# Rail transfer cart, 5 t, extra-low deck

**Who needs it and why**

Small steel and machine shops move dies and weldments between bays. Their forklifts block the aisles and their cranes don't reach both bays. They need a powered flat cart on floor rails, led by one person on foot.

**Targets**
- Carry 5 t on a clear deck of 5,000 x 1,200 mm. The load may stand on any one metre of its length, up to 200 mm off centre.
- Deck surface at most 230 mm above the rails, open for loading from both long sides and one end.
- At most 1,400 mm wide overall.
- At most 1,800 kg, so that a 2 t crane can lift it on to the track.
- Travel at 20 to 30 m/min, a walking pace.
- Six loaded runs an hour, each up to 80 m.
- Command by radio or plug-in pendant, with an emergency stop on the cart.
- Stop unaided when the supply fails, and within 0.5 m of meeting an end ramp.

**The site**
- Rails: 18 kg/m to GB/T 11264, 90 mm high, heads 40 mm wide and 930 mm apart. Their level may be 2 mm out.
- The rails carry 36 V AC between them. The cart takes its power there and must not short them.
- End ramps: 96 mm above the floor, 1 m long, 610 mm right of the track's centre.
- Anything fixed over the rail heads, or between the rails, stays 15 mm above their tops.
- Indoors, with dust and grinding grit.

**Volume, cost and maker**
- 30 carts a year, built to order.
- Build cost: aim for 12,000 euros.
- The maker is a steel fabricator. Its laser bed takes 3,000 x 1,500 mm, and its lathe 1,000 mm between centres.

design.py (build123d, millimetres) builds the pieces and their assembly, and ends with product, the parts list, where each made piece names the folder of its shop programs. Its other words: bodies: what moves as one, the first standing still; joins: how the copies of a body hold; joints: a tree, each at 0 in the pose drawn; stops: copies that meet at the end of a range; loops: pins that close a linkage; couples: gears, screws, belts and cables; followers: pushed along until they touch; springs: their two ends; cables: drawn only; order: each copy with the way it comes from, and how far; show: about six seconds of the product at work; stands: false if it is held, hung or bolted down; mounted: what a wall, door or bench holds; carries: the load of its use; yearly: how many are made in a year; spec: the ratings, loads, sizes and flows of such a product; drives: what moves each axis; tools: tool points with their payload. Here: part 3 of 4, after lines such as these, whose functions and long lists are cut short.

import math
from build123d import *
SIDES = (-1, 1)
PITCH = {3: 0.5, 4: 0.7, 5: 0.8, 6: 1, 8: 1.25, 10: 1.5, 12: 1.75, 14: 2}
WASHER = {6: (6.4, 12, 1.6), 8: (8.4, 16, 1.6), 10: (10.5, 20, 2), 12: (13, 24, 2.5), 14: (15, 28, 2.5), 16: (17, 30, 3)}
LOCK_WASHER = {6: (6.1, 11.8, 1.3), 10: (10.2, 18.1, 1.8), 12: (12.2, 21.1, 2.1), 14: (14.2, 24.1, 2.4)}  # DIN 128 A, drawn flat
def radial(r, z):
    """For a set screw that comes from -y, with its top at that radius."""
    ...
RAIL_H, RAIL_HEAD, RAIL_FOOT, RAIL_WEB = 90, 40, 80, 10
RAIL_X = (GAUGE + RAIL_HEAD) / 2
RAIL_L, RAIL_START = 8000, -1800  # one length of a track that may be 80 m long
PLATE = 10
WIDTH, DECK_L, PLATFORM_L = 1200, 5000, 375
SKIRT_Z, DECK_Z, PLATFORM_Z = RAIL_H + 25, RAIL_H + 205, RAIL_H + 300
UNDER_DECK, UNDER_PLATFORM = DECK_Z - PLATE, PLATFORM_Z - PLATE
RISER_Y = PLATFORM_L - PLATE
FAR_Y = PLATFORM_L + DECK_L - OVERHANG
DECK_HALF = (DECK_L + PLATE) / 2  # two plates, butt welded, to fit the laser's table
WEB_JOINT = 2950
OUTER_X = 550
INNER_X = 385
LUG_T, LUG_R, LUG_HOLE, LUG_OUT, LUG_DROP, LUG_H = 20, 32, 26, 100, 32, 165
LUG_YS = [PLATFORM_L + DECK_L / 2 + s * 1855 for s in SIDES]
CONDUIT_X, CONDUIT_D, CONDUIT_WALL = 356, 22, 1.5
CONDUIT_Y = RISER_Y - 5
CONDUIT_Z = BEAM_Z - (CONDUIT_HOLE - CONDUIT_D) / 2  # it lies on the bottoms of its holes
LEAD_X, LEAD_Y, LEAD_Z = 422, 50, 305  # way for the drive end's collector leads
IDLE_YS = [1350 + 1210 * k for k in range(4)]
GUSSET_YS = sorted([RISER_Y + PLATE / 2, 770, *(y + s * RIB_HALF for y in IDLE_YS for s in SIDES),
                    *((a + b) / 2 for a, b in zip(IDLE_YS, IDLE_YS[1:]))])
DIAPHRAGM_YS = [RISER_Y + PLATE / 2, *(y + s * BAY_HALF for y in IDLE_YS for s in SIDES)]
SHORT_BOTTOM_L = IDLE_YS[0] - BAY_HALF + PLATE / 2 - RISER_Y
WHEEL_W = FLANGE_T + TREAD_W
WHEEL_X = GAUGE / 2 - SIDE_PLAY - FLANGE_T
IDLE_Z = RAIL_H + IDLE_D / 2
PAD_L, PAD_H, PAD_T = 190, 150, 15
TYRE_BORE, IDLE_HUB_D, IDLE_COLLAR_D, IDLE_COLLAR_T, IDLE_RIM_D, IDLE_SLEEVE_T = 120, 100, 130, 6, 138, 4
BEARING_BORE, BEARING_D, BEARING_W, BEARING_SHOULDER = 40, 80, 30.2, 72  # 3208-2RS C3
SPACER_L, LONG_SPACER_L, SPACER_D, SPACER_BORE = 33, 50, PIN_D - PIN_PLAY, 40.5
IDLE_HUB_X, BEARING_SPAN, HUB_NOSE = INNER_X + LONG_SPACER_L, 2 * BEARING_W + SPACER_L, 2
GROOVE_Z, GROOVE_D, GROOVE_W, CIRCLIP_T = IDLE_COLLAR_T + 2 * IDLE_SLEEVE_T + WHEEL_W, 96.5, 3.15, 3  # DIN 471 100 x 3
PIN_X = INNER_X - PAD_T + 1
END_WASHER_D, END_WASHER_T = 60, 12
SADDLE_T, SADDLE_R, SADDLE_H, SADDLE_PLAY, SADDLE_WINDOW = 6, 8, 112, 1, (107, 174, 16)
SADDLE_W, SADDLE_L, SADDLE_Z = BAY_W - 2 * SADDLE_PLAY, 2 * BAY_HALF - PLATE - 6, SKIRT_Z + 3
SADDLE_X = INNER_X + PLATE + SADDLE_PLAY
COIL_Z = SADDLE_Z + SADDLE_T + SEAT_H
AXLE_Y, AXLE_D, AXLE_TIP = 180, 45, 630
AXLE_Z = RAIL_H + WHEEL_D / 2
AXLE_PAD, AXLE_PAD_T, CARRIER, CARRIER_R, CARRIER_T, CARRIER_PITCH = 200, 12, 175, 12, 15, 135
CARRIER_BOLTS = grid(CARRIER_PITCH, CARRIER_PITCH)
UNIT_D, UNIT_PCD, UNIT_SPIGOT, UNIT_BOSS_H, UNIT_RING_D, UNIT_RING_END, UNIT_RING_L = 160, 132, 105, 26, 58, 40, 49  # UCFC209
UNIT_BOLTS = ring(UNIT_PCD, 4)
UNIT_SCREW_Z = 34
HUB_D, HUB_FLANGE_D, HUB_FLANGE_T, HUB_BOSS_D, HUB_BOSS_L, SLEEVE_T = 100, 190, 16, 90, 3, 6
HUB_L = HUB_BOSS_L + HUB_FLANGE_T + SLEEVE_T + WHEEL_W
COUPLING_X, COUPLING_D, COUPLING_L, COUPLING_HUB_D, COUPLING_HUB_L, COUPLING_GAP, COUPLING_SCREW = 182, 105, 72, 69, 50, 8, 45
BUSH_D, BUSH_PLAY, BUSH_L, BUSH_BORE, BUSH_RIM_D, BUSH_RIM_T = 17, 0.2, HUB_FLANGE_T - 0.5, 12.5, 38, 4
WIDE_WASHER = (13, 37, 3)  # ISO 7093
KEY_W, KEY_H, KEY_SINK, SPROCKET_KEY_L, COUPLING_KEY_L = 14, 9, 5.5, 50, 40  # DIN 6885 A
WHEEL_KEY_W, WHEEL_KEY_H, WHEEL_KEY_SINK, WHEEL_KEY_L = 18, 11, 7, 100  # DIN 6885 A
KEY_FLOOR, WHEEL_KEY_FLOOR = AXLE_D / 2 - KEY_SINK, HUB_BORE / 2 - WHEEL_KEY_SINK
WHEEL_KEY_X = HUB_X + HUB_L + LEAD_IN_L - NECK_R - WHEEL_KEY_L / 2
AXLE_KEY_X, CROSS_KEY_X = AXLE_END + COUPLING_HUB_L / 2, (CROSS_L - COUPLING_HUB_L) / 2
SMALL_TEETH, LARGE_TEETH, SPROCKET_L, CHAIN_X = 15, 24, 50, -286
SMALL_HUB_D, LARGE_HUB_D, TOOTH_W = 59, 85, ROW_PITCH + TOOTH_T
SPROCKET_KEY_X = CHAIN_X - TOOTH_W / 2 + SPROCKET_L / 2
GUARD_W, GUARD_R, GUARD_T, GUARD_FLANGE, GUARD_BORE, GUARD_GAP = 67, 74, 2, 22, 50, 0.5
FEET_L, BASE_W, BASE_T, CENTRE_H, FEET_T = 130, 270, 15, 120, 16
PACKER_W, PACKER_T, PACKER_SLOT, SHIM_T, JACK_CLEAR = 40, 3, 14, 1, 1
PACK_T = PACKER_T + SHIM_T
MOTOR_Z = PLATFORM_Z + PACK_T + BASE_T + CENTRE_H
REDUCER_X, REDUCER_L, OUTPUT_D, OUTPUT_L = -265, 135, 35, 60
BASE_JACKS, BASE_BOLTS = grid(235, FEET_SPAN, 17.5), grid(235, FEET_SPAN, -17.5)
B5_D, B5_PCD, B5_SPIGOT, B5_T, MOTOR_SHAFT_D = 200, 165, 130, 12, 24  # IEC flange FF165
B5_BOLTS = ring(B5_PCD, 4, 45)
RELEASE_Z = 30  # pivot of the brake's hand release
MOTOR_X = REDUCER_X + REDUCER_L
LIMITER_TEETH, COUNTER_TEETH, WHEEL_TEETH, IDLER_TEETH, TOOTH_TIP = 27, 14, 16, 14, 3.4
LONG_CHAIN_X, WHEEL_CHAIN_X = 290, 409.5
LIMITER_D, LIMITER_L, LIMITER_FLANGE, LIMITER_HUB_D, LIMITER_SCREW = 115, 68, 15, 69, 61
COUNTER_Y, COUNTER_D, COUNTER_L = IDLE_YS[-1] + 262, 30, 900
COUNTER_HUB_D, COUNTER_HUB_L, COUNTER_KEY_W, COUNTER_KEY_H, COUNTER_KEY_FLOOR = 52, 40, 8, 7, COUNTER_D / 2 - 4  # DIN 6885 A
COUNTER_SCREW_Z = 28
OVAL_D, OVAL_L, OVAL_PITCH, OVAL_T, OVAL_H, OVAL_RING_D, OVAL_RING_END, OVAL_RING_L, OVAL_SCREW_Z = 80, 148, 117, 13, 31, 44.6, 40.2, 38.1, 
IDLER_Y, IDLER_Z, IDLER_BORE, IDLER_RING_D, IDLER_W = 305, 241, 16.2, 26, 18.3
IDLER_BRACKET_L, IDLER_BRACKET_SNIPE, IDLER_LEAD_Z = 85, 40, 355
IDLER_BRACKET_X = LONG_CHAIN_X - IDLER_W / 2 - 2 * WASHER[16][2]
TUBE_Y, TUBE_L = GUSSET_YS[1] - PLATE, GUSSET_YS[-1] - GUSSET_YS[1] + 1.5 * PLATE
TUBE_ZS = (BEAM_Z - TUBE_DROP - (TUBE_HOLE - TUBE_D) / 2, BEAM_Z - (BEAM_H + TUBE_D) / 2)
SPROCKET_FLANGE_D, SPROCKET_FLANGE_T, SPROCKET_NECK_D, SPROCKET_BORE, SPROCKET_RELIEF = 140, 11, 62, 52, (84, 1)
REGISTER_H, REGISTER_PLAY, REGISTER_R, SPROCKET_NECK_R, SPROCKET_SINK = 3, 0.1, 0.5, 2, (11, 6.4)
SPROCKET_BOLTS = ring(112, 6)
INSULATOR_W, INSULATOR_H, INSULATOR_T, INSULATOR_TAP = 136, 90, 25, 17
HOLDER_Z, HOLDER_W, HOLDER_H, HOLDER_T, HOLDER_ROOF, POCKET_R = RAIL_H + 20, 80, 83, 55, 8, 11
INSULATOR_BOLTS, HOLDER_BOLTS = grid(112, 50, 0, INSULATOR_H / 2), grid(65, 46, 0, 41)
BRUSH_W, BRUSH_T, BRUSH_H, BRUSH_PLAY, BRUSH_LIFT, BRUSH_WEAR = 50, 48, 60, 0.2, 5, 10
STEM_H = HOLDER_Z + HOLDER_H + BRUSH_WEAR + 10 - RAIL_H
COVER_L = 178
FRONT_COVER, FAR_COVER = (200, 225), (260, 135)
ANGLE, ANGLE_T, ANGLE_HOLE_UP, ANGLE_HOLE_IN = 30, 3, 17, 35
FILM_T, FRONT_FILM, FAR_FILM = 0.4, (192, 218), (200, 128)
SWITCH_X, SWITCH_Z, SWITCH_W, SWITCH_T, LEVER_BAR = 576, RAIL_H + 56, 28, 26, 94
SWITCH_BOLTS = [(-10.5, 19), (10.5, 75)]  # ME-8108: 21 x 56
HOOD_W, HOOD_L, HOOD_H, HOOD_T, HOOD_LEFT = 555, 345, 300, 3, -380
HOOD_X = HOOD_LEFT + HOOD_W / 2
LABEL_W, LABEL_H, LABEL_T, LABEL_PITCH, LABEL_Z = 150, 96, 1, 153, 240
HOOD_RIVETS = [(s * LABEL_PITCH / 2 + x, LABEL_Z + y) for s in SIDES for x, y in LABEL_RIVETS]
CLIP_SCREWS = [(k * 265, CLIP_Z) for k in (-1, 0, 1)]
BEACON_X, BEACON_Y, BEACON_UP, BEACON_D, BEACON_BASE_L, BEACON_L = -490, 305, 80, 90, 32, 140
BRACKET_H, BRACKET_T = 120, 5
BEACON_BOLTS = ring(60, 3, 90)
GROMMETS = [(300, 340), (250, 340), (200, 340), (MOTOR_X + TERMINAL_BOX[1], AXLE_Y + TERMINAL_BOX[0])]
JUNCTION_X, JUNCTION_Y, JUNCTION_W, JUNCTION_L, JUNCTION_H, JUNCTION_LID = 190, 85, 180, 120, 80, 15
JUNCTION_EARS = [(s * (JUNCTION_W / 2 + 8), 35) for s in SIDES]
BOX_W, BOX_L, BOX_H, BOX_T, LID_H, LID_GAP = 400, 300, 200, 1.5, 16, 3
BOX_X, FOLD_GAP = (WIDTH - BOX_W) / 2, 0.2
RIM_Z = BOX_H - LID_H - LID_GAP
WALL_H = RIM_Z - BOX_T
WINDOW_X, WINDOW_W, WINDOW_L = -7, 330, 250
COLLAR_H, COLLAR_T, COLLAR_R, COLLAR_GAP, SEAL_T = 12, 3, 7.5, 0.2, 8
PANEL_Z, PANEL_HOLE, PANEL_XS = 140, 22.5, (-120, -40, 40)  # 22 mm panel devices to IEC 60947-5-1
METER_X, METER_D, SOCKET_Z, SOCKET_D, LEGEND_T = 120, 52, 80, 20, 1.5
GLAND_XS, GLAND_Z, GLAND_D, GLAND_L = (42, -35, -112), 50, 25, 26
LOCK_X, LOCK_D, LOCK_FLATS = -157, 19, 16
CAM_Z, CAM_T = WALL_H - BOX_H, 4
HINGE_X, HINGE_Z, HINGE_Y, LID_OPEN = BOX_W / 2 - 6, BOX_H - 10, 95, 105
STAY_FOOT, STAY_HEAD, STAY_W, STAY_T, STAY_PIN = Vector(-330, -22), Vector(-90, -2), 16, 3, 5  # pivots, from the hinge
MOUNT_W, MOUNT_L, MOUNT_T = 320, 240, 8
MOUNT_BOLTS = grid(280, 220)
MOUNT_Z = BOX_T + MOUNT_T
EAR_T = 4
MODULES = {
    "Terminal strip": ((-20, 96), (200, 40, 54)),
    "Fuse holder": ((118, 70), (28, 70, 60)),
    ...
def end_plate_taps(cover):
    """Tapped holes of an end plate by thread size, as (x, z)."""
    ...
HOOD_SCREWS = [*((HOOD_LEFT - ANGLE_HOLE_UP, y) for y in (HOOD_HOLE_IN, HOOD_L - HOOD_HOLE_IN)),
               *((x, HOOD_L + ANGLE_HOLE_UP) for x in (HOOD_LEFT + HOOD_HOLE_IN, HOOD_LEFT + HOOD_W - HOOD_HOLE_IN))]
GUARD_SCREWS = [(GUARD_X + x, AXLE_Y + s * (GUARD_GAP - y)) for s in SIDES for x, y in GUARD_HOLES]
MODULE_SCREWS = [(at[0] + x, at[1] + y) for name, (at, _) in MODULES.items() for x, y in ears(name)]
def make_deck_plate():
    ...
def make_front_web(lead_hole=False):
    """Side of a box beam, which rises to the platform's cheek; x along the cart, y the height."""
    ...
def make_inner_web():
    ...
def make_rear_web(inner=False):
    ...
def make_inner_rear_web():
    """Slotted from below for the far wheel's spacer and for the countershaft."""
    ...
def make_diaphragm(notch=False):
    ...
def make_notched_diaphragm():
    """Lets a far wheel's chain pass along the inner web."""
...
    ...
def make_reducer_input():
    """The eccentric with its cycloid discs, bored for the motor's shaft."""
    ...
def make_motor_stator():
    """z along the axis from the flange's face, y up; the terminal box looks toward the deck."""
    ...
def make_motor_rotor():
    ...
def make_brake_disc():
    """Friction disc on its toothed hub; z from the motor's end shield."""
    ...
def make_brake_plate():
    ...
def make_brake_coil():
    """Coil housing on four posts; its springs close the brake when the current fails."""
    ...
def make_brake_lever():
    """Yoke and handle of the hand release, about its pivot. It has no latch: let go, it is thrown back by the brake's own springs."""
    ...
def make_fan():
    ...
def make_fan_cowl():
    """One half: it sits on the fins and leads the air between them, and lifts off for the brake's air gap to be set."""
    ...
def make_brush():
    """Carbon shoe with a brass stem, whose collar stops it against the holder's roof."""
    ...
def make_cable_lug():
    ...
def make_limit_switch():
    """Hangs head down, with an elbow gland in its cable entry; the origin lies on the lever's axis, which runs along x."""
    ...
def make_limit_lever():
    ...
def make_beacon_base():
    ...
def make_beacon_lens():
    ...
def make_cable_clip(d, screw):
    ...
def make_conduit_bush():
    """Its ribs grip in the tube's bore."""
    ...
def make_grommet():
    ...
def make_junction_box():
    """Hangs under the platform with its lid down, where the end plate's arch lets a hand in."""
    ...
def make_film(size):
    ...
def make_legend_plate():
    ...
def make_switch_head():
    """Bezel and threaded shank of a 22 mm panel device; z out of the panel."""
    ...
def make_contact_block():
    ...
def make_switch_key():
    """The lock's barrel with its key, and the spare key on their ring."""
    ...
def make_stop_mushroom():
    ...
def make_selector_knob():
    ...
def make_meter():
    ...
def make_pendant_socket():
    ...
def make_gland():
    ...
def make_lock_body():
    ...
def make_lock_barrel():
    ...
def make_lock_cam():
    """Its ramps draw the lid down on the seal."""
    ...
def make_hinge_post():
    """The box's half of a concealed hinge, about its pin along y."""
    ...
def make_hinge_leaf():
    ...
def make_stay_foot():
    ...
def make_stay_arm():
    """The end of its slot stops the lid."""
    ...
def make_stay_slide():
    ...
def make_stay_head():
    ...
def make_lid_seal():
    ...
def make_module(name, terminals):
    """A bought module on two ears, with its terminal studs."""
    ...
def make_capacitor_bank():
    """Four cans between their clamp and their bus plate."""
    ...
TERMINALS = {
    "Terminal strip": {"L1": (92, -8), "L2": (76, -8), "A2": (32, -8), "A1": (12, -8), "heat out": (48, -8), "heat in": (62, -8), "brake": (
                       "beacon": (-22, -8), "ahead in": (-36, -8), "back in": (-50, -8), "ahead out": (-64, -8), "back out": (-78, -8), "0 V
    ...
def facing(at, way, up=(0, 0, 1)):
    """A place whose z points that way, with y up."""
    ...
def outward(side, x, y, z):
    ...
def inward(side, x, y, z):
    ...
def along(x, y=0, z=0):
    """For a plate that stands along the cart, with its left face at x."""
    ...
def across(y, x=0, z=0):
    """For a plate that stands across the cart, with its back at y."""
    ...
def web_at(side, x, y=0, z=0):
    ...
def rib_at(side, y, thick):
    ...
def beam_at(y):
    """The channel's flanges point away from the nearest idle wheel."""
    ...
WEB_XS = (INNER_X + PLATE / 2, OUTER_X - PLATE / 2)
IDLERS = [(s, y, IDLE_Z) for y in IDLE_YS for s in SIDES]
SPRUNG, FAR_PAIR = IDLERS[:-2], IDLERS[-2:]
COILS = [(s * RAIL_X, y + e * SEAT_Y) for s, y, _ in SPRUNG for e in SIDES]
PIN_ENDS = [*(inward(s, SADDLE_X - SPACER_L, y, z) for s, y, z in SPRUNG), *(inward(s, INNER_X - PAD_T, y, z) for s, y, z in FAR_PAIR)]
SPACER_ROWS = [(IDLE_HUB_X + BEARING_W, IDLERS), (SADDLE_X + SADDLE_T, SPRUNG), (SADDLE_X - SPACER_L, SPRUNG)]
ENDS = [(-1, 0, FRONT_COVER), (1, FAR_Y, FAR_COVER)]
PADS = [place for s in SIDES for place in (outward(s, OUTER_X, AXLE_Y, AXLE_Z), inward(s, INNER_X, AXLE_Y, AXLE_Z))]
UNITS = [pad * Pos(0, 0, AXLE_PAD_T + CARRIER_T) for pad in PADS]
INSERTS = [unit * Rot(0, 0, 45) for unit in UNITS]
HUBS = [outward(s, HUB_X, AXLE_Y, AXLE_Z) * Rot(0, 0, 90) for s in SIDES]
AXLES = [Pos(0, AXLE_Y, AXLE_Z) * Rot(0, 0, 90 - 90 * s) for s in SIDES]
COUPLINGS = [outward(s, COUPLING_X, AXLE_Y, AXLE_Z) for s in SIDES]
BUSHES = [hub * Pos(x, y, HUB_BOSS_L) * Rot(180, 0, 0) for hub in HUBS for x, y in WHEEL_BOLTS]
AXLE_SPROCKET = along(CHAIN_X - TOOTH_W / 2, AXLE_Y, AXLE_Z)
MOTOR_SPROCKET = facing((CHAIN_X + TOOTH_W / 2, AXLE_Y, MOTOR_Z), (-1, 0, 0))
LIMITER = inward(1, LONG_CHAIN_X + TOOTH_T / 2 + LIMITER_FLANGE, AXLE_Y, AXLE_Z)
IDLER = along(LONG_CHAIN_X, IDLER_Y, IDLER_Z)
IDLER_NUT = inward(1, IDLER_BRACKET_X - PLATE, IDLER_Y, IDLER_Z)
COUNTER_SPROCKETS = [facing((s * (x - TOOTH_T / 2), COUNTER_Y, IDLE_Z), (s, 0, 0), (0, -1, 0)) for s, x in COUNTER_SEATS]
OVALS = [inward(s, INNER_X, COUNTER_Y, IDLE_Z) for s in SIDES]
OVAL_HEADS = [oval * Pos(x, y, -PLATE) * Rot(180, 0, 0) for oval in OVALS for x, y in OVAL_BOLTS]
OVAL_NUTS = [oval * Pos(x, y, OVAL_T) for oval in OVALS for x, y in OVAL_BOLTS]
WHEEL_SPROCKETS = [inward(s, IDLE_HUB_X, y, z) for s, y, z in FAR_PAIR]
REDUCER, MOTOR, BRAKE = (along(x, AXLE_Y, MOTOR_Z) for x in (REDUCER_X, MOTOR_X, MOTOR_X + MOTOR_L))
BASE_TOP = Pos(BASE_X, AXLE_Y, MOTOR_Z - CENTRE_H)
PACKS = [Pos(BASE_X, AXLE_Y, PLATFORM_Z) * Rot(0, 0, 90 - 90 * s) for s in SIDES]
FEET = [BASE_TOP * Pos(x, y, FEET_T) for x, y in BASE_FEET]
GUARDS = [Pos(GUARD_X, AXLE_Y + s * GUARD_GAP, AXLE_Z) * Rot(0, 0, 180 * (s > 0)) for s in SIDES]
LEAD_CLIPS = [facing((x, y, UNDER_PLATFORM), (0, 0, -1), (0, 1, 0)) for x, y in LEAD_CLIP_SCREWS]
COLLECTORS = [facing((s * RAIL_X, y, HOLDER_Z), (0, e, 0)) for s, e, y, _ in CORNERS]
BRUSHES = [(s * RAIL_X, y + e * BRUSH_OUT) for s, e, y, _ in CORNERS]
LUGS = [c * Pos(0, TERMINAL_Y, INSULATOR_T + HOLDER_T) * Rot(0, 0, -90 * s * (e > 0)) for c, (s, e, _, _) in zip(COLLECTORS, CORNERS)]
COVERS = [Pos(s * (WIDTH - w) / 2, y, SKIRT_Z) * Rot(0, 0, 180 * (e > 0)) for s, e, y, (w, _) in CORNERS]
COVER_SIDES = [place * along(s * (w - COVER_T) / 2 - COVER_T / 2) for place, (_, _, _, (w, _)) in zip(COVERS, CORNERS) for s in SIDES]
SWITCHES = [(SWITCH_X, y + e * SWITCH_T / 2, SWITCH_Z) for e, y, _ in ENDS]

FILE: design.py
HOOD_SIDE = facing((HOOD_LEFT + HOOD_T, HOOD_L / 2, PLATFORM_Z), (-1, 0, 0))
CLIPS = [facing((HOOD_X + x, HOOD_L, PLATFORM_Z + z), (0, 1, 0)) for x, z in CLIP_SCREWS]
BEACON = across(BEACON_Y, BEACON_X, PLATFORM_Z + BEACON_UP)
LEAD_GROMMETS = [*(across(PLATE / 2, s * LEAD_X, LEAD_Z) for s in SIDES), *(along(s * WEB_XS[0], LEAD_Y, LEAD_Z) for s in SIDES),
                 along(IDLER_BRACKET_X - PLATE / 2, IDLER_Y, IDLER_LEAD_Z)]
JUNCTION = Pos(JUNCTION_X, JUNCTION_Y, UNDER_PLATFORM)
BOX = Pos(BOX_X, BOX_L / 2, PLATFORM_Z)
PANEL = across(0, BOX_X, PLATFORM_Z)
DEVICES = [PANEL * Pos(x, PANEL_Z, LEGEND_T) for x in PANEL_XS]
GLANDS = [facing((BOX_X + x, BOX_L, PLATFORM_Z + GLAND_Z), (0, 1, 0)) for x in GLAND_XS]
LOCK = BOX * Pos(LOCK_X, 0, BOX_H)
HINGES = [BOX * Pos(HINGE_X, s * HINGE_Y, HINGE_Z) for s in SIDES]
STAY = BOX * across(WINDOW_L / 2, HINGE_X + STAY_FOOT.X, HINGE_Z + STAY_FOOT.Y)
STAY_LINE = STAY * Rot(0, 0, (STAY_HEAD - STAY_FOOT).get_angle(Vector(1, 0)))
STAY_END = STAY * Pos(STAY_HEAD - STAY_FOOT)
MOUNT = BOX * Pos(WINDOW_X, 0, MOUNT_Z)

if __name__ == "__main__":
    deck_plate, front_web, inner_web, rear_web = make_deck_plate(), make_front_web(), make_inner_web(), make_rear_web()
    diaphragm, bottom_plate, short_bottom_plate = make_diaphragm(), make_bottom_plate(), make_short_bottom_plate()
    cross_beam, conduit, gusset, lifting_lug = make_cross_beam(), make_conduit(), make_gusset(), make_lifting_lug()
    outer_pad, inner_pad, axle_pad, carrier = make_outer_pad(), make_inner_pad(), make_axle_pad(), make_bearing_carrier()
    idle_tyre, idle_sleeve, idle_hub, spacer = make_idle_tyre(), make_idle_sleeve(), make_idle_hub(), make_spacer()
    wheel_pin, end_washer, rail, long_spacer = make_wheel_pin(), make_end_washer(), make_rail(), make_long_spacer()
    guide_pad, saddle, spring_seat, wheel_spring = make_guide_pad(), make_saddle(), make_spring_seat(), make_wheel_spring()
    axle, coupling, coupling_key, wide_washer = make_axle(), make_coupling(), make_key(KEY_W, KEY_H, COUPLING_KEY_L), make_ring(*WIDE_WASHER)
    base_packer, base_shim, jack_nut, fan_cowl = make_base_packer(), make_base_shim(), make_nut(12, 18, 6), make_fan_cowl()
    outer_ring, inner_ring = make_ring(53.1, BEARING_D, BEARING_W), make_ring(BEARING_BORE, 53, BEARING_W)
    drive_wheel, drive_sleeve, drive_hub, bolt_bush = make_drive_wheel(), make_drive_sleeve(), make_drive_hub(), make_bolt_bush()
    flange_bearing, bearing_insert, wheel_key = make_flange_bearing(), make_bearing_insert(), make_key(WHEEL_KEY_W, WHEEL_KEY_H, WHEEL_KEY_L)
    insulator, brush_holder, brush, brush_spring = make_insulator(), make_brush_holder(), make_brush(), make_brush_spring()
    cable_lug, limit_switch, limit_lever, stem_nut = make_cable_lug(), make_limit_switch(), make_limit_lever(), make_nut(6, 10, 7)
    front_cover, far_cover, front_side, far_side = make_front_cover(), make_far_cover(), make_front_cover_side(), make_far_cover_side()
    front_angle, far_angle, front_film, far_film = make_front_cover_angle(), make_far_cover_angle(), make_film(FRONT_FILM), make_film(FAR_FILM)
    data_plate, rivet, cable_clip, grommet = make_data_plate(), make_rivet(), make_cable_clip(6, 3), make_grommet()
    tyre_pad, circlip, guard_band, guard_side = make_tyre_pad(), make_circlip(), make_guard_band(), make_guard_side()
    lead_clip, conduit_bush, socket_nut = make_cable_clip(8, 4), make_conduit_bush(), make_nut(3, 5.5, 4)
    legend_plate, switch_head, contact_block = make_legend_plate(), make_switch_head(), make_contact_block()
    gland, gland_nut, hinge_post, hinge_leaf = make_gland(), make_nut(GLAND_D, 30, 6), make_hinge_post(), make_hinge_leaf()
    inner_rear_web, notched_diaphragm, chain_tube = make_inner_rear_web(), make_notched_diaphragm(), make_chain_tube()
    sprocket_key, wheel_sprocket, wheel_chain = make_key(KEY_W, KEY_H, SPROCKET_KEY_L), make_wheel_sprocket(), make_chain(WHEEL_ROLLERS, 1)
    counter_sprocket, counter_key = make_counter_sprocket(), make_key(COUNTER_KEY_W, COUNTER_KEY_H, COUNTER_HUB_L)
    counter_bearing, counter_insert, counter_nut = make_counter_bearing(), make_counter_insert(), make_nut(14, 21, 12.8)
    module = {name: make_module(name, TERMINALS[name].values()) for name in MODULES if name != "Capacitor bank"}
    module_at = {name: MOUNT * Pos(*at) for name, (at, _) in MODULES.items()}
    washer = {d: make_ring(*sizes) for d, sizes in WASHER.items()}
    lock_washer = {d: make_ring(*sizes) for d, sizes in LOCK_WASHER.items()}
    sprung = {d: sizes[2] for d, sizes in LOCK_WASHER.items()}
    bolt = {size: make_hex_bolt(*size) for size in ((6, 10), (8, 35), (10, 30), (12, 35), (12, 40), (12, 50), (16, 60))}
    pan = {size: make_pan_screw(*size) for size in ((3, 5), (3, 10), (4, 8), (4, 10), (5, 10), (5, 16), (6, 10), (6, 16))}
    cap = {size: make_cap_screw(*size) for size in ((4, 35), (6, 10), (6, 70), (14, 45))}
    grub = {size: make_set_screw(*size) for size in ((6, 8), (8, 8), (8, 12), (10, 16))}
    assembly = Compound(children=[
        *[Pos(s * RAIL_X, RAIL_START, 0) * rail for s in SIDES],  # Rail
        *[Pos(0, RISER_Y + k * DECK_HALF, UNDER_DECK) * Rot(0, 0, 90) * deck_plate for k in (0.5, 1.5)],  # Deck plate
        *[web_at(s, WEB_XS[0]) * inner_web for s in SIDES],  # Inner web
        *[web_at(s, WEB_XS[1]) * front_web for s in SIDES],  # Front web
        *[web_at(s, WEB_XS[0], WEB_JOINT, SKIRT_Z) * inner_rear_web for s in SIDES],  # Inner rear web
        *[web_at(s, WEB_XS[1], WEB_JOINT, SKIRT_Z) * rear_web for s in SIDES],  # Rear web
        *[beam_at(y) * cross_beam for y in GUSSET_YS],  # Cross beam
        *[facing((s * CONDUIT_X, CONDUIT_Y, CONDUIT_Z), (0, 1, 0)) * conduit for s in SIDES],  # Conduit
        *[facing((s * CONDUIT_X, y, CONDUIT_Z), (0, e, 0)) * conduit_bush for e, y in ((-1, CONDUIT_Y), (1, FAR_Y)) for s in SIDES],  # Conduit bush
        *[across(y + PLATE / 2, s * sum(WEB_XS) / 2, SKIRT_Z + PLATE) * diaphragm for y in DIAPHRAGM_YS[:-1] for s in SIDES],  # Diaphragm
        *[facing((s * sum(WEB_XS) / 2, DIAPHRAGM_YS[-1] + s * PLATE / 2, SKIRT_Z + PLATE), (0, -s, 0)) * notched_diaphragm for s in SIDES],  # Notched diaphragm
        *[facing((LONG_CHAIN_X, TUBE_Y, z), (0, 1, 0)) * chain_tube for z in TUBE_ZS],  # Chain tube
        along(IDLER_BRACKET_X - PLATE) * make_idler_bracket(),  # Idler bracket-1
        *[Pos(s * sum(WEB_XS) / 2, RISER_Y + SHORT_BOTTOM_L / 2, SKIRT_Z) * Rot(0, 0, 90) * short_bottom_plate for s in SIDES],  # Short bottom plate
        *[Pos(s * sum(WEB_XS) / 2, (a + b) / 2, SKIRT_Z) * Rot(0, 0, 90) * bottom_plate for a, b in zip(IDLE_YS, IDLE_YS[1:]) for s in SIDES],  # Bottom plate
        across(PLATE) * make_drive_end_plate(),  # Drive end plate-1
        across(FAR_Y) * make_far_end_plate(),  # Far end plate-1
        across(PLATFORM_L, 0, DECK_Z) * make_riser(),  # Riser-1
        Pos(0, 0, UNDER_PLATFORM) * make_platform(),  # Platform-1
        *[rib_at(s, y, PLATE) * gusset for y in GUSSET_YS for s in SIDES],  # Gusset
        *[rib_at(s, y, LUG_T) * lifting_lug for y in LUG_YS for s in SIDES],  # Lifting lug
        *[outward(s, OUTER_X, y, z) * outer_pad for s, y, z in FAR_PAIR],  # Outer pad
        *[outward(s, INNER_X - PAD_T, y, z) * inner_pad for s, y, z in FAR_PAIR],  # Inner pad
        *[way(s, x, y, z) * guide_pad for way, x in ((outward, OUTER_X), (inward, INNER_X)) for s, y, z in SPRUNG],  # Guide pad
        *[pad * axle_pad for pad in PADS],  # Axle pad
        BEACON * Pos(0, 0, -BRACKET_T) * make_beacon_bracket(),  # Beacon bracket-1
        *[outward(s, WHEEL_X, y, z) * idle_tyre for s, y, z in IDLERS],  # Idle tyre
        *[outward(s, WHEEL_X - IDLE_SLEEVE_T, y, z) * idle_sleeve for s, y, z in IDLERS],  # Idle sleeve
        *[outward(s, IDLE_HUB_X, y, z) * idle_hub for s, y, z in IDLERS],  # Idle hub
        *[outward(s, WHEEL_X + WHEEL_W, y, z) * tyre_pad for s, y, z in IDLERS],  # Tyre pad
        *[outward(s, IDLE_HUB_X + GROOVE_Z, y, z) * circlip for s, y, z in IDLERS],  # Circlip
        *[outward(s, IDLE_HUB_X + x, y, z) * outer_ring for x in (0, BEARING_W + SPACER_L) for s, y, z in IDLERS],  # Outer ring
        *[outward(s, IDLE_HUB_X + x, y, z) * inner_ring for x in (0, BEARING_W + SPACER_L) for s, y, z in IDLERS],  # Inner ring
        *[outward(s, x, y, z) * spacer for x, wheels in SPACER_ROWS for s, y, z in wheels],  # Spacer
        *[outward(s, INNER_X, y, z) * long_spacer for s, y, z in FAR_PAIR],  # Long spacer
        *[Pos(s * (SADDLE_X + SADDLE_W / 2), y, SADDLE_Z) * Rot(0, 0, 90 - 90 * s) * saddle for s, y, _ in SPRUNG],  # Saddle
        *[Pos(x, y, z) * Rot(turn, 0, 0) * spring_seat for z, turn in ((SADDLE_Z + SADDLE_T, 0), (UNDER_DECK, 180)) for x, y in COILS],  # Spring seat
        *[Pos(x, y, COIL_Z) * wheel_spring for x, y in COILS],  # Wheel spring
        *[outward(s, PIN_X, y, z) * wheel_pin for s, y, z in IDLERS],  # Wheel pin
        *[end * end_washer for end in PIN_ENDS],  # End washer
        *[end * Pos(0, 0, END_WASHER_T) * lock_washer[12] for end in PIN_ENDS],  # Pin lock washer
        *[end * Pos(0, 0, END_WASHER_T + sprung[12]) * bolt[12, 40] for end in PIN_ENDS],  # Pin bolt
        *[place * axle for place in AXLES],  # Axle
        Pos(0, AXLE_Y, AXLE_Z) * make_cross_shaft(),  # Cross shaft-1
        *[place * coupling for place in COUPLINGS],  # Coupling
        *[place * Pos(x, 0, KEY_FLOOR) * coupling_key for place in AXLES for x in (CROSS_KEY_X, AXLE_KEY_X)],  # Coupling key
        *[place * radial(AXLE_D / 2 + 12, s * COUPLING_SCREW) * grub[8, 12] for place in COUPLINGS for s in SIDES],  # Coupling screw
        *[place * Pos(WHEEL_KEY_X, 0, WHEEL_KEY_FLOOR) * wheel_key for place in AXLES],  # Wheel key
        *[place * Pos(-SPROCKET_KEY_X, 0, KEY_FLOOR) * sprocket_key for place in AXLES],  # Sprocket key
        AXLE_SPROCKET * make_axle_sprocket(),  # Axle sprocket-1
        *[hub * drive_hub for hub in HUBS],  # Drive hub
        *[hub * Pos(0, 0, HUB_BOSS_L + HUB_FLANGE_T) * drive_sleeve for hub in HUBS],  # Drive sleeve
        *[hub * Pos(0, 0, HUB_L - WHEEL_W) * drive_wheel for hub in HUBS],  # Drive wheel
        *[bush * bolt_bush for bush in BUSHES],  # Bolt bush
        *[bush * Pos(0, 0, BUSH_RIM_T) * wide_washer for bush in BUSHES],  # Wheel washer
        *[bush * Pos(0, 0, BUSH_RIM_T + WIDE_WASHER[2]) * lock_washer[12] for bush in BUSHES],  # Wheel lock washer
        *[bush * Pos(0, 0, BUSH_RIM_T + WIDE_WASHER[2] + sprung[12]) * bolt[12, 50] for bush in BUSHES],  # Wheel bolt
        AXLE_SPROCKET * radial(AXLE_D / 2 + 16, SPROCKET_L - 12) * grub[10, 16],  # Set screw-1
        MOTOR_SPROCKET * radial(OUTPUT_D / 2 + 12, SPROCKET_L - 12) * grub[8, 12],  # Output set screw-1
        *[pad * Pos(0, 0, AXLE_PAD_T) * carrier for pad in PADS],  # Bearing carrier
        *[unit * Pos(x, y) * washer[12] for unit in UNITS for x, y in CARRIER_BOLTS],  # Carrier washer
        *[unit * Pos(x, y, WASHER[12][2]) * lock_washer[12] for unit in UNITS for x, y in CARRIER_BOLTS],  # Carrier lock washer
        *[unit * Pos(x, y, WASHER[12][2] + sprung[12]) * bolt[12, 35] for unit in UNITS for x, y in CARRIER_BOLTS],  # Carrier bolt
        *[unit * flange_bearing for unit in UNITS],  # Flange bearing
        *[insert * bearing_insert for insert in INSERTS],  # Bearing insert
        *[insert * radial(AXLE_D / 2 + 8, UNIT_SCREW_Z) * grub[8, 8] for insert in INSERTS],  # Insert screw
        *[unit * Pos(x, y, UNIT_BOSS_H) * washer[14] for unit in UNITS for x, y in UNIT_BOLTS],  # Bearing washer
        *[unit * Pos(x, y, UNIT_BOSS_H + WASHER[14][2]) * lock_washer[14] for unit in UNITS for x, y in UNIT_BOLTS],  # Bearing lock washer
        *[unit * Pos(x, y, UNIT_BOSS_H + WASHER[14][2] + sprung[14]) * cap[14, 45] for unit in UNITS for x, y in UNIT_BOLTS],  # Bearing bolt
        BASE_TOP * Pos(0, 0, -BASE_T) * make_motor_base(),  # Motor base-1
        *[pack * Pos(0, 0, SHIM_T) * base_packer for pack in PACKS],  # Base packer
        *[pack * base_shim for pack in PACKS],  # Base shim
        *[BASE_TOP * Pos(x, y, 35 - BASE_T - PACK_T + JACK_CLEAR) * bolt[12, 35] for x, y in BASE_JACKS],  # Jack screw
        *[BASE_TOP * Pos(x, y) * jack_nut for x, y in BASE_JACKS],  # Jack nut
        *[BASE_TOP * Pos(x, y) * washer[12] for x, y in BASE_BOLTS],  # Base washer
        *[BASE_TOP * Pos(x, y, WASHER[12][2]) * lock_washer[12] for x, y in BASE_BOLTS],  # Base lock washer
        *[BASE_TOP * Pos(x, y, WASHER[12][2] + sprung[12]) * bolt[12, 40] for x, y in BASE_BOLTS],  # Base bolt
        REDUCER * make_reducer_case(),  # Reducer case-1
        REDUCER * make_reducer_output(),  # Reducer output-1
        REDUCER * make_reducer_input(),  # Reducer input-1
        *[foot * washer[12] for foot in FEET],  # Foot washer
        *[foot * Pos(0, 0, WASHER[12][2]) * lock_washer[12] for foot in FEET],  # Foot lock washer
        *[foot * Pos(0, 0, WASHER[12][2] + sprung[12]) * bolt[12, 35] for foot in FEET],  # Foot bolt
        Pos(CHAIN_X + (TOOTH_W - SPROCKET_L) / 2, AXLE_Y, MOTOR_Z + OUTPUT_D / 2 - 5) * make_key(10, 8, SPROCKET_KEY_L),  # Output key-1
        MOTOR_SPROCKET * make_motor_sprocket(),  # Motor sprocket-1
        along(CHAIN_X, AXLE_Y, AXLE_Z) * make_chain(roller_places(), 2),  # Chain-1
        LIMITER * make_torque_limiter(),  # Torque limiter-1
        LIMITER * radial(AXLE_D / 2 + 12, LIMITER_SCREW) * grub[8, 12],  # Limiter screw-1
        along(LONG_CHAIN_X) * make_long_chain(),  # Long chain-1

        IDLER * Rot(0, 0, IDLER_GAP) * make_idler_sprocket(),  # Idler sprocket-1
        IDLER * Pos(0, 0, -IDLER_W / 2) * make_ring(IDLER_BORE, IDLER_RING_D, IDLER_W),  # Idler ring-1
        IDLER * Pos(0, 0, IDLER_W / 2) * bolt[16, 60],  # Idler bolt-1
        *[IDLER_NUT * Pos(0, 0, z) * washer[16] for z in (-PLATE - 2 * WASHER[16][2], -PLATE - WASHER[16][2], 0)],  # Idler washer
        IDLER_NUT * Pos(0, 0, WASHER[16][2]) * make_nut(16, 24, 19.6),  # Idler nut-1
        facing((0, COUNTER_Y, IDLE_Z), (1, 0, 0), (0, -1, 0)) * make_countershaft(),  # Countershaft-1
        *[place * counter_sprocket for place in COUNTER_SPROCKETS],  # Countershaft sprocket
        *[place * radial(COUNTER_KEY_FLOOR, COUNTER_HUB_L / 2) * Rot(0, 0, 90) * counter_key for place in COUNTER_SPROCKETS],  # Countershaft key
        *[place * radial(COUNTER_KEY_FLOOR + COUNTER_KEY_H + 8, COUNTER_SCREW_Z) * grub[6, 8] for place in COUNTER_SPROCKETS],  # Countershaft set screw
        *[oval * counter_bearing for oval in OVALS],  # Countershaft bearing
        *[oval * counter_insert for oval in OVALS],  # Countershaft insert
        *[oval * radial(COUNTER_D / 2 + 8, OVAL_SCREW_Z) * grub[6, 8] for oval in OVALS],  # Countershaft insert screw
        *[place * washer[14] for place in OVAL_HEADS + OVAL_NUTS],  # Countershaft washer
        *[head * Pos(0, 0, WASHER[14][2]) * cap[14, 45] for head in OVAL_HEADS],  # Countershaft bolt
        *[nut * Pos(0, 0, WASHER[14][2]) * lock_washer[14] for nut in OVAL_NUTS],  # Countershaft lock washer
        *[nut * Pos(0, 0, WASHER[14][2] + sprung[14]) * counter_nut for nut in OVAL_NUTS],  # Countershaft nut
        *[place * wheel_sprocket for place in WHEEL_SPROCKETS],  # Wheel sprocket
        *[place * Pos(x, y, SPROCKET_FLANGE_T - SPROCKET_SINK[1]) * cap[6, 10] for place in WHEEL_SPROCKETS for x, y in SPROCKET_BOLTS],  # Sprocket screw with thread lock
        *[along(s * WHEEL_CHAIN_X) * wheel_chain for s in SIDES],  # Wheel chain
        *[guard * guard_band for guard in GUARDS],  # Guard band
        *[guard * along(x) * guard_side for guard in GUARDS for x in (-GUARD_W / 2, GUARD_W / 2 - GUARD_T)],  # Guard side
        *[Pos(x, y, UNDER_PLATFORM - GUARD_T) * Rot(180, 0, 0) * cap[6, 10] for x, y in GUARD_SCREWS],  # Guard screw
        MOTOR * make_motor_stator(),  # Motor stator-1
        MOTOR * make_motor_rotor(),  # Motor rotor-1
        Pos(MOTOR_X - 25, AXLE_Y, MOTOR_Z + MOTOR_SHAFT_D / 2 - 4) * make_key(8, 7, 40),  # Motor key-1
        *[MOTOR * Pos(x, y, B5_T) * lock_washer[10] for x, y in B5_BOLTS],  # Motor lock washer
        *[MOTOR * Pos(x, y, B5_T + sprung[10]) * bolt[10, 30] for x, y in B5_BOLTS],  # Motor bolt
        BRAKE * make_brake_disc(),  # Brake disc-1
        BRAKE * make_brake_plate(),  # Brake plate-1
        BRAKE * make_brake_coil(),  # Brake coil-1
        BRAKE * Pos(0, 0, RELEASE_Z) * make_brake_lever(),  # Brake lever-1
        BRAKE * make_fan(),  # Fan-1
        *[BRAKE * Rot(0, 0, turn) * fan_cowl for turn in (0, 180)],  # Fan cowl
        *[c * insulator for c in COLLECTORS],  # Insulator
        *[c * Pos(x, y, INSULATOR_T) * washer[8] for c in COLLECTORS for x, y in INSULATOR_BOLTS],  # Insulator washer
        *[c * Pos(x, y, INSULATOR_T + WASHER[8][2]) * bolt[8, 35] for c in COLLECTORS for x, y in INSULATOR_BOLTS],  # Insulator bolt
        *[c * Pos(0, 0, INSULATOR_T) * brush_holder for c in COLLECTORS],  # Brush holder
        *[c * Pos(x, y, INSULATOR_T + HOLDER_T) * lock_washer[6] for c in COLLECTORS for x, y in HOLDER_BOLTS],  # Holder lock washer
        *[c * Pos(x, y, INSULATOR_T + HOLDER_T + sprung[6]) * cap[6, 70] for c in COLLECTORS for x, y in HOLDER_BOLTS],  # Holder screw
        *[Pos(x, y, RAIL_H) * brush for x, y in BRUSHES],  # Brush
        *[Pos(x, y, RAIL_H + BRUSH_H) * brush_spring for x, y in BRUSHES],  # Brush spring
        *[Pos(x, y, HOLDER_Z + HOLDER_H + BRUSH_WEAR) * stem_nut for x, y in BRUSHES],  # Stem nut
        *[lug * cable_lug for lug in LUGS],  # Cable lug
        *[lug * Pos(0, 0, 2) * lock_washer[6] for lug in LUGS],  # Terminal lock washer
        *[lug * Pos(0, 0, 2 + sprung[6]) * bolt[6, 10] for lug in LUGS],  # Terminal bolt
        *[Pos(at) * limit_switch for at in SWITCHES],  # Limit switch
        *[Pos(at) * limit_lever for at in SWITCHES],  # Limit lever
        *[facing((SWITCH_X + x, y + e * SWITCH_T, SWITCH_Z + z), (0, e, 0)) * cap[4, 35] for e, y, _ in ENDS for x, z in SWITCH_BOLTS],  # Switch screw
        *[cover * front_cover for cover in COVERS[:2]],  # Front cover
        *[cover * far_cover for cover in COVERS[2:]],  # Far cover
        *[COVER_SIDES[k] * front_side for k in (0, 1, 2)],  # Front cover side
        COVER_SIDES[3] * make_front_switch_side(),  # Front switch side-1
        *[COVER_SIDES[k] * far_side for k in (4, 5, 7)],  # Far cover side
        COVER_SIDES[6] * make_far_switch_side(),  # Far switch side-1
        *[cover * Pos(0, 0, FRONT_COVER[1]) * Rot(0, 0, 180) * front_angle for cover in COVERS[:2]],  # Front cover angle
        COVERS[2] * Pos(0, 0, FAR_COVER[1]) * Rot(0, 0, 180) * far_angle,  # Far cover angle-1
        COVERS[3] * Pos(0, 0, FAR_COVER[1]) * Rot(0, 0, 180) * make_far_switch_angle(),  # Far switch angle-1
        *[facing((x, y + e * ANGLE_T, z), (0, e, 0)) * pan[6, 10] for e, y, cover in ENDS for x, z in end_plate_taps(cover)[6]],  # Cover screw
        *[cover * across(-COVER_L, 0, 0.5) * front_film for cover in COVERS[:2]],  # Front reflector
        *[cover * across(-COVER_L, 0, 0.5) * far_film for cover in COVERS[2:]],  # Far reflector
        Pos(HOOD_X, HOOD_L, PLATFORM_Z) * make_hood(),  # Hood-1
        across(HOOD_L, HOOD_X, PLATFORM_Z) * make_hood_back(),  # Hood back-1
        along(HOOD_LEFT, HOOD_L - HOOD_T, PLATFORM_Z) * make_hood_left_side(),  # Hood left side-1
        along(HOOD_LEFT + HOOD_W - HOOD_T, HOOD_L - HOOD_T, PLATFORM_Z) * make_hood_right_side(),  # Hood right side-1
        facing((HOOD_LEFT, HOOD_L / 2, PLATFORM_Z), (-1, 0, 0)) * make_hood_side_angle(),  # Hood side angle-1
        facing((HOOD_X, HOOD_L, PLATFORM_Z), (0, 1, 0)) * make_hood_back_angle(),  # Hood back angle-1
        *[Pos(x, y, PLATFORM_Z + ANGLE_T) * pan[6, 10] for x, y in HOOD_SCREWS],  # Hood screw
        *[HOOD_SIDE * Pos(s * LABEL_PITCH / 2, LABEL_Z, HOOD_T) * data_plate for s in SIDES],  # Data plate
        *[HOOD_SIDE * Pos(x, y, HOOD_T + LABEL_T) * rivet for x, y in HOOD_RIVETS],  # Rivet
        *[clip * cable_clip for clip in CLIPS],  # Cable clip
        *[clip * Pos(0, 0, 1.5) * pan[3, 5] for clip in CLIPS],  # Clip screw
        *[clip * lead_clip for clip in LEAD_CLIPS],  # Lead clip
        *[clip * Pos(0, 0, 1.5) * pan[4, 8] for clip in LEAD_CLIPS],  # Lead clip screw
        BEACON * make_beacon_base(),  # Beacon base-1
        BEACON * make_beacon_lens(),  # Beacon lens-1
        *[BEACON * Pos(x, y, -BRACKET_T) * Rot(180, 0, 0) * pan[5, 16] for x, y in BEACON_BOLTS],  # Beacon screw
        *[Pos(x, y, PLATFORM_Z - PLATE / 2) * grommet for x, y in GROMMETS],  # Grommet
        *[place * grommet for place in LEAD_GROMMETS],  # Lead grommet
        JUNCTION * make_junction_box(),  # Junction box-1
        *[JUNCTION * Pos(x, y, -EAR_T) * Rot(180, 0, 0) * pan[5, 10] for x, y in JUNCTION_EARS],  # Junction screw
        BOX * make_box_wall(),  # Box wall-1
        BOX * make_box_floor(),  # Box floor-1
        BOX * Pos(0, 0, WALL_H) * make_box_rim(),  # Box rim-1
        BOX * Pos(WINDOW_X, 0, RIM_Z) * make_box_collar(),  # Box collar-1
        *[MOUNT * Pos(x, y) * pan[6, 16] for x, y in MOUNT_BOLTS],  # Box screw
        BOX * Pos(0, 0, BOX_H) * make_box_lid(),  # Box lid-1
        BOX * Pos(WINDOW_X, 0, BOX_H - BOX_T - SEAL_T) * make_lid_seal(),  # Lid seal-1
        *[hinge * hinge_post for hinge in HINGES],  # Hinge post
        *[hinge * hinge_leaf for hinge in HINGES],  # Hinge leaf
        STAY * make_stay_foot(),  # Stay foot-1
        STAY_LINE * make_stay_arm(),  # Stay arm-1
        STAY_LINE * make_stay_slide(),  # Stay slide-1
        STAY_END * make_stay_head(),  # Stay head-1
        LOCK * make_lock_body(),  # Lock body-1
        LOCK * make_lock_barrel(),  # Lock barrel-1
        LOCK * Pos(0, 0, -BOX_T - 4) * make_nut(LOCK_D, 22, 4),  # Lock nut-1
        LOCK * Pos(0, 0, CAM_Z) * make_lock_cam(),  # Lock cam-1
        LOCK * Pos(0, 0, CAM_Z - CAM_T) * Rot(180, 0, 0) * pan[4, 8],  # Cam screw-1
        MOUNT * Pos(0, 0, -MOUNT_T) * make_mounting_plate(),  # Mounting plate-1
        module_at["Terminal strip"] * module["Terminal strip"],  # Terminal strip-1
        module_at["Fuse holder"] * module["Fuse holder"],  # Fuse holder-1
        module_at["Control fuse"] * module["Control fuse"],  # Control fuse-1
        module_at["Rectifier"] * module["Rectifier"],  # Rectifier-1
        module_at["Capacitor bank"] * make_capacitor_bank(),  # Capacitor bank-1
        module_at["Main contactor"] * module["Main contactor"],  # Main contactor-1
        module_at["Controller"] * module["Controller"],  # Controller-1
        module_at["Reversing contactor"] * module["Reversing contactor"],  # Reversing contactor-1
        module_at["Converter"] * module["Converter"],  # Converter-1
        module_at["Radio receiver"] * module["Radio receiver"],  # Radio receiver-1
        module_at["Stop relay"] * module["Stop relay"],  # Stop relay-1
        *[MOUNT * Pos(x, y, EAR_T) * pan[4, 10] for x, y in MODULE_SCREWS],  # Module screw
        *[device * Pos(0, 0, -LEGEND_T) * legend_plate for device in DEVICES],  # Legend plate
        DEVICES[0] * switch_head,  # Key switch-1
        DEVICES[0] * make_switch_key(),  # Switch key-1
        DEVICES[1] * switch_head,  # Stop switch-1
        DEVICES[1] * make_stop_mushroom(),  # Stop mushroom-1
        DEVICES[2] * switch_head,  # Selector-1
        DEVICES[2] * make_selector_knob(),  # Selector knob-1
        *[device * Pos(0, 0, -LEGEND_T - BOX_T) * contact_block for device in DEVICES],  # Contact block
        PANEL * Pos(METER_X, PANEL_Z) * make_meter(),  # Meter-1
        PANEL * Pos(METER_X, PANEL_Z, -BOX_T - 8) * make_ring(METER_D, 62, 8),  # Meter ring-1
        PANEL * Pos(METER_X, SOCKET_Z) * make_pendant_socket(),  # Pendant socket-1
        *[PANEL * Pos(x, y, 3) * pan[3, 10] for x, y in SOCKET_SCREWS],  # Socket screw
        *[PANEL * Pos(x, y, -BOX_T) * Rot(180, 0, 0) * socket_nut for x, y in SOCKET_SCREWS],  # Socket nut
        *[at * gland for at in GLANDS],  # Gland
        *[at * Pos(0, 0, -BOX_T - 6) * gland_nut for at in GLANDS],  # Gland nut
    ])


# ---------------------------------------------------------------- product

def every(piece, count, first=1):
    return [f"{piece}-{k}" for k in range(first, first + count)]


def thread(d, start, end, male=False, pitch=None):
    return {"male": male, "d": d, "pitch": pitch or PITCH[d], "from": list(start), "to": list(end)}


def made(name, material, finish):
    return {name: {"folder": name.lower().replace(" ", "_"), "material": material, "finish": finish}}


def bought(what, finish, material, grams, *threads, **more):
    return {"bought": what, "finish": finish, "material": material, "grams": grams, **({"threads": list(threads)} if threads else {}), **more}


def put(names, way=None, travel=0):
    step = {"put": [names] if isinstance(names, str) else list(names)}
    return {**step, "from": list(way), "travel": travel} if way else step


def steer(names, *moves):
    """A step with several straight moves, from the place outward."""
    return {"put": [names] if isinstance(names, str) else list(names), "path": [list(move) for move in moves]}


def point(place, x=0, y=0, z=0):
    return list((place * Pos(x, y, z)).position)


def pointing(place, x=0, y=0, z=1):
    return [round(v, 6) for v in (place * Pos(x, y, z)).position - place.position]


YELLOW, GREY, STEEL = "#f5a20a paint", "#b9c4c9 paint", "mild steel S235"
UP, DOWN, LEFT, RIGHT, FRONT, BACK = (0, 0, 1), (0, 0, -1), (-1, 0, 0), (1, 0, 0), (0, -1, 0), (0, 1, 0)
MOTOR_UNIT = ("permanent-magnet DC traction motor 36 V 1.2 kW 1500 rpm, flange FF165, with thermal switch and 24 V spring brake 4 N m "
              "with torque ring and self-returning hand release")
REDUCER_UNIT = "cycloidal reducer 35:1, foot mounted, 250 N m rated, 400 N m peak"
BEARING_UNIT, FLANGE_UNIT = "double-row ball bearing 3208-2RS C3 40x80x30.2", "flange bearing unit UCFC209"
LIMIT_UNIT, BEACON_UNIT = "limit switch ME-8108 with adjustable roller lever and elbow gland, 5 A", "warning beacon with sounder 24 V 10 W"
KEY_UNIT, STOP_UNIT, SELECTOR_UNIT = "22 mm key switch, latching", "22 mm emergency stop, twist to release", "22 mm selector switch, latching"
LOCK_UNIT, HINGE_UNIT = "quarter-turn cam lock 19 mm with gasket", "concealed weld-on enclosure hinge"
OVAL_UNIT, IDLER_UNIT = "flange bearing unit UCFL206", "idler sprocket 10B-1, 14 teeth, on a sealed ball bearing with bore 16"
STAY_UNIT = "sliding friction lid stay 100 N with weld-on brackets"
SHANK = thread(22, (0, 0, 0), (0, 0, -16), True, 1)

pieces = {"Rail": bought("light rail 18 kg/m, 8 m", "#4b403b paint", "steel", 18 * RAIL_L)}
for name in ("Deck plate", "Front web", "Inner web", "Rear web", "Cross beam", "Conduit", "Diaphragm", "Bottom plate",
             "Short bottom plate", "Drive end plate", "Far end plate", "Riser", "Platform", "Gusset", "Lifting lug", "Outer pad", "Inner pad",
             "Guide pad", "Saddle", "Spring seat", "Axle pad", "Motor base", "Beacon bracket", "Bearing carrier",
             "Front cover", "Far cover", "Front cover side", "Far cover side",
             "Front switch side", "Far switch side", "Front cover angle", "Far cover angle", "Far switch angle", "Hood", "Hood back", "Hood left side",
             "Hood right side", "Hood side angle", "Hood back angle", "Guard band", "Guard side",
             "Inner rear web", "Notched diaphragm", "Chain tube", "Idler bracket"):
    pieces |= made(name, STEEL, YELLOW)
for name in ("Box wall", "Box floor", "Box rim", "Box lid"):
    pieces |= made(name, "steel DC01", GREY)
for name in ("Idle sleeve", "Drive sleeve", "Bolt bush", "Insulator"):
    pieces |= made(name, "phenolic laminate", "#7a4a22 plastic")
for name in ("Idle tyre", "Drive wheel"):
    pieces |= made(name, "alloy steel 42CrMo4", "steel")
for name in ("Drive hub", "Spacer", "Long spacer", "End washer", "Base packer"):
    pieces |= made(name, STEEL, "blackened steel")
pieces |= made("Wheel pin", "steel C45", "blackened steel") | made("Axle", "steel C45", "steel") | made("Cross shaft", "steel C45", "blackened steel")
pieces |= made("Idle hub", STEEL, "steel") | made("Base shim", "steel DC01", "blackened steel") | made("Wheel sprocket", "steel C45", "blackened steel")
pieces |= made("Tyre pad", "PA6", "#ece6d2 plastic") | made("Brush holder", "brass C360", "brass") | made("Wheel spring", "spring steel", "blackened steel")
pieces |= made("Brush spring", "stainless steel 304", "stainless steel") | made("Data plate", "aluminium 5052-H32", "#26262a paint")
pieces |= made("Mounting plate", "aluminium 5052-H32", "aluminium") | made("Box collar", STEEL, GREY)
pieces |= {name: {"bought": what} for name, what in {
    "Pin bolt": "ISO4017 M12x40", "Wheel bolt": "ISO4017 M12x50", "Set screw": "ISO4026 M10x16",
    "Jack screw": "ISO4017 M12x35", "Jack nut": "ISO4035 M12", "Base bolt": "ISO4017 M12x40", "Base washer": "ISO7089 M12",
    "Output set screw": "ISO4026 M8x12", "Guard screw": "ISO4762 M6x10", "Lead clip screw": "ISO7045 M4x8", "Socket nut": "ISO10511 M3",
    "Coupling screw": "ISO4026 M8x12", "Limiter screw": "ISO4026 M8x12", "Sprocket screw with thread lock": "ISO4762 M6x10",
    "Idler bolt": "ISO4017 M16x60", "Idler washer": "ISO7089 M16", "Idler nut": "ISO7040 M16",
    "Countershaft bolt": "ISO4762 M14x45", "Countershaft washer": "ISO7089 M14", "Countershaft nut": "ISO4032 M14",
    "Countershaft set screw": "ISO4026 M6x8", "Countershaft insert screw": "ISO4026 M6x8",
    "Insert screw": "ISO4026 M8x8", "Bearing washer": "ISO7089 M14", "Foot bolt": "ISO4017 M12x35", "Foot washer": "ISO7089 M12",
    "Motor bolt": "ISO4017 M10x30", "Insulator bolt": "ISO4017 M8x35", "Insulator washer": "ISO7089 M8", "Holder screw": "ISO4762 M6x70",
    "Stem nut": "ISO7040 M6", "Terminal bolt": "ISO4017 M6x10", "Switch screw": "ISO4762 M4x35", "Cover screw": "ISO7045 M6x10",
    "Hood screw": "ISO7045 M6x10", "Box screw": "ISO7045 M6x16", "Rivet": "RIVET 3x4", "Clip screw": "ISO7045 M3x5",
    "Beacon screw": "ISO7045 M5x16", "Junction screw": "ISO7045 M5x10", "Cam screw": "ISO7045 M4x8",
    "Module screw": "ISO7045 M4x10", "Socket screw": "ISO7045 M3x10"}.items()}
# Set screws, and the screws that have no lock washer or locking nut, go in with medium threadlocker.
for name, d in {"Pin": 12, "Wheel": 12, "Carrier": 12, "Bearing": 14, "Foot": 12, "Base": 12, "Motor": 10, "Holder": 6, "Terminal": 6, "Countershaft": 14}.items():
    pieces[f"{name} lock washer"] = bought(f"spring lock washer DIN 128 A{d}", YELLOW if name == "Carrier" else "blackened steel", "steel", round(d ** 3 / 450, 1))
pieces |= {
    "Carrier bolt": {"bought": "ISO4017 M12x35", "finish": YELLOW},
    "Carrier washer": {"bought": "ISO7089 M12", "finish": YELLOW},
    "Bearing bolt": {"bought": "ISO4762 M14x45", "finish": "blackened steel"},
    "Wheel washer": bought("large washer ISO 7093 M12", "zinc steel", "steel", 22),
    "Outer ring": bought(BEARING_UNIT, "steel", "steel", 420),
    "Inner ring": bought(BEARING_UNIT, "steel", "steel", 210),
    "Circlip": bought("circlip DIN 471 100x3", "blackened steel", "spring steel", 54),
    "Flange bearing": bought(FLANGE_UNIT, "#3a4038 paint", "cast iron", 2300),
    "Bearing insert": bought(FLANGE_UNIT, "steel", "steel", 400, thread(8, (0, -UNIT_RING_D / 2, UNIT_SCREW_Z), (0, -AXLE_D / 2, UNIT_SCREW_Z))),
    "Wheel key": bought("parallel key DIN 6885 A 18x11x100", "steel", "steel", 150),
    "Coupling key": bought("parallel key DIN 6885 A 14x9x40", "steel", "steel", 37),
    "Coupling": bought("flex-rigid crowned-tooth gear coupling for a floating shaft, 1000 N m, bores 45 with keyways, 3 mm of end float each way",
                       "blackened steel", "steel", 4000,
                       *(thread(8, (0, -COUPLING_HUB_D / 2, s * COUPLING_SCREW), (0, -AXLE_D / 2, s * COUPLING_SCREW)) for s in SIDES)),
    "Sprocket key": bought("parallel key DIN 6885 A 14x9x50", "steel", "steel", 47),
    "Output key": bought("parallel key DIN 6885 A 10x8x50", "steel", "steel", 30),
    "Motor key": bought("parallel key DIN 6885 A 8x7x40", "steel", "steel", 17),
    "Axle sprocket": bought("sprocket 10B-2, 24 hardened teeth, 50 long, bore 45 with keyway", "blackened steel", "steel", 2300,
                            thread(10, (0, -LARGE_HUB_D / 2, SPROCKET_L - 12), (0, -AXLE_D / 2, SPROCKET_L - 12))),
    "Motor sprocket": bought("sprocket 10B-2, 15 hardened teeth, 50 long, bore 35 with keyway", "blackened steel", "steel", 900,
                             thread(8, (0, -SMALL_HUB_D / 2, SPROCKET_L - 12), (0, -OUTPUT_D / 2, SPROCKET_L - 12))),
    "Chain": bought("roller chain 10B-2, 58 links with connecting link", "blackened steel", "steel", 1700),
    "Torque limiter": bought(f"friction torque limiter set to 340 N m, with platewheel 10B-1 of {LIMITER_TEETH} hardened teeth, bore 45 with keyway",
                             "blackened steel", "steel", 3700, thread(8, (0, -LIMITER_HUB_D / 2, LIMITER_SCREW), (0, -AXLE_D / 2, LIMITER_SCREW))),
    "Long chain": bought(f"roller chain 10B-1, {len(LONG_ROLLERS)} links with connecting link", "blackened steel", "steel", 15 * len(LONG_ROLLERS)),
    "Wheel chain": bought(f"roller chain 10B-1, {len(WHEEL_ROLLERS)} links with connecting link", "blackened steel", "steel", 15 * len(WHEEL_ROLLERS)),
    "Idler sprocket": bought(IDLER_UNIT, "blackened steel", "steel", 210),
    "Idler ring": bought(IDLER_UNIT, "steel", "steel", 45),
    "Countershaft": bought(f"keyed shafting C45, 30 h7 with keyway DIN 6885, {COUNTER_L} long", "steel", "steel", 4780),
    "Countershaft sprocket": bought(f"sprocket 10B-1, {COUNTER_TEETH} hardened teeth, 40 long, bore 30 with keyway", "blackened steel", "steel", 540,
                                    thread(6, (0, -COUNTER_HUB_D / 2, COUNTER_SCREW_Z), (0, -COUNTER_KEY_FLOOR - COUNTER_KEY_H, COUNTER_SCREW_Z))),
    "Countershaft key": bought("parallel key DIN 6885 A 8x7x40", "steel", "steel", 17),
    "Countershaft bearing": bought(OVAL_UNIT, "#3a4038 paint", "cast iron", 700),
    "Countershaft insert": bought(OVAL_UNIT, "steel", "steel", 230, thread(6, (0, -OVAL_RING_D / 2, OVAL_SCREW_Z), (0, -COUNTER_D / 2, OVAL_SCREW_Z))),
    "Reducer case": bought(REDUCER_UNIT, "#2f5f8f paint", "cast iron", 19000, *(thread(10, (x, y, REDUCER_L), (x, y, REDUCER_L - 24)) for x, y in B5_BOLTS)),
    "Reducer output": bought(REDUCER_UNIT, "steel", "steel", 2200),
    "Reducer input": bought(REDUCER_UNIT, "steel", "steel", 2400),
    "Motor stator": bought(MOTOR_UNIT, "#2f5f8f paint", "steel", 17000),
    "Motor rotor": bought(MOTOR_UNIT, "copper", "steel", 6000),
    "Brake disc": bought(MOTOR_UNIT, "#4a3b30 paint", "steel", 300),
    "Brake plate": bought(MOTOR_UNIT, "zinc steel", "steel", 600),
    "Brake coil": bought(MOTOR_UNIT, "zinc steel", "steel", 2100),
    "Brake lever": bought(MOTOR_UNIT, "zinc steel", "steel", 100),
    "Fan": bought(MOTOR_UNIT, "black plastic", "PA6", 70),
    "Fan cowl": bought(MOTOR_UNIT, "#2f5f8f paint", "steel", 350),
    "Brush": bought("copper-graphite carbon brush 50x48x60, bevelled, with M6 stem and braid, 150 A", "#38383a paint", "carbon", 690,
                    thread(6, (0, 0, STEM_H), (0, 0, STEM_H - 14), True)),
    "Cable lug": bought("copper cable lug 16-6", "tin", "copper", 10),
    "Limit switch": bought(LIMIT_UNIT, "black plastic", "zinc", 150),
    "Limit lever": bought(LIMIT_UNIT, "zinc steel", "steel", 35),
    "Front reflector": bought("self-adhesive reflective film 192 x 218", "#b8232c plastic", "PVC", 20),
    "Far reflector": bought("self-adhesive reflective film 200 x 128", "#b8232c plastic", "PVC", 12),
    "Cable clip": bought("P-clip for 6 mm cable", "white plastic", "PA6", 1),
    "Lead clip": bought("P-clip for 8 mm cable", "white plastic", "PA6", 1),

    "Conduit bush": bought("ribbed push-in bush for a 19 mm bore", "black plastic", "LDPE", 1),
    "Beacon base": bought(BEACON_UNIT, "white plastic", "ABS", 220, *(thread(5, (x, y, 0), (x, y, 12)) for x, y in BEACON_BOLTS)),
    "Beacon lens": bought(BEACON_UNIT, "#c42014 plastic", "PC", 110),
    **{name: bought("rubber grommet, bore 22, for a 28 mm hole", "black rubber", "rubber EPDM", 6) for name in ("Grommet", "Lead grommet")},
    "Junction box": bought("junction box IP65 180x120x80 with 9 glands and 8 terminals, those of the supply 125 A", "grey plastic", "PC", 800),
    "Lid seal": bought("self-adhesive EPDM sponge seal strip 10 x 8", "black rubber", "foam", 15),
    "Hinge post": bought(HINGE_UNIT, "zinc steel", "steel", 22),
    "Hinge leaf": bought(HINGE_UNIT, "zinc steel", "steel", 24),
    **{f"Stay {part}": bought(STAY_UNIT, "zinc steel", "steel", grams) for part, grams in (("foot", 22), ("arm", 62), ("slide", 82), ("head", 14))},
    "Lock body": bought(LOCK_UNIT, "#4a4a48 paint", "zinc", 28, thread(LOCK_D, (0, 0, 0), (0, 0, -18), True, 1)),
    "Lock barrel": bought(LOCK_UNIT, "chrome", "zinc", 18, thread(4, (0, 0, CAM_Z - CAM_T + 0.2), (0, 0, CAM_Z - CAM_T + 10.2))),
    "Lock nut": bought("cam lock nut M19x1", "zinc steel", "steel", 4, thread(LOCK_D, (0, 0, 0), (0, 0, 4), pitch=1)),
    "Lock cam": bought("cam lock tongue 28 mm", "zinc steel", "steel", 11),
    "Terminal strip": bought("terminal strip, 4 ways of 125 A and 9 of 24 A", "#d9d4c3 plastic", "PA6", 400),
    "Fuse holder": bought("fuse holder 125 A with 80 A fuse", "white plastic", "PA6", 160),
    "Control fuse": bought("fuse holder with 6 A fuse", "white plastic", "PA6", 40),
    "Rectifier": bought("bridge rectifier module MDQ150 150 A, insulated base", "black plastic", "aluminium", 340),
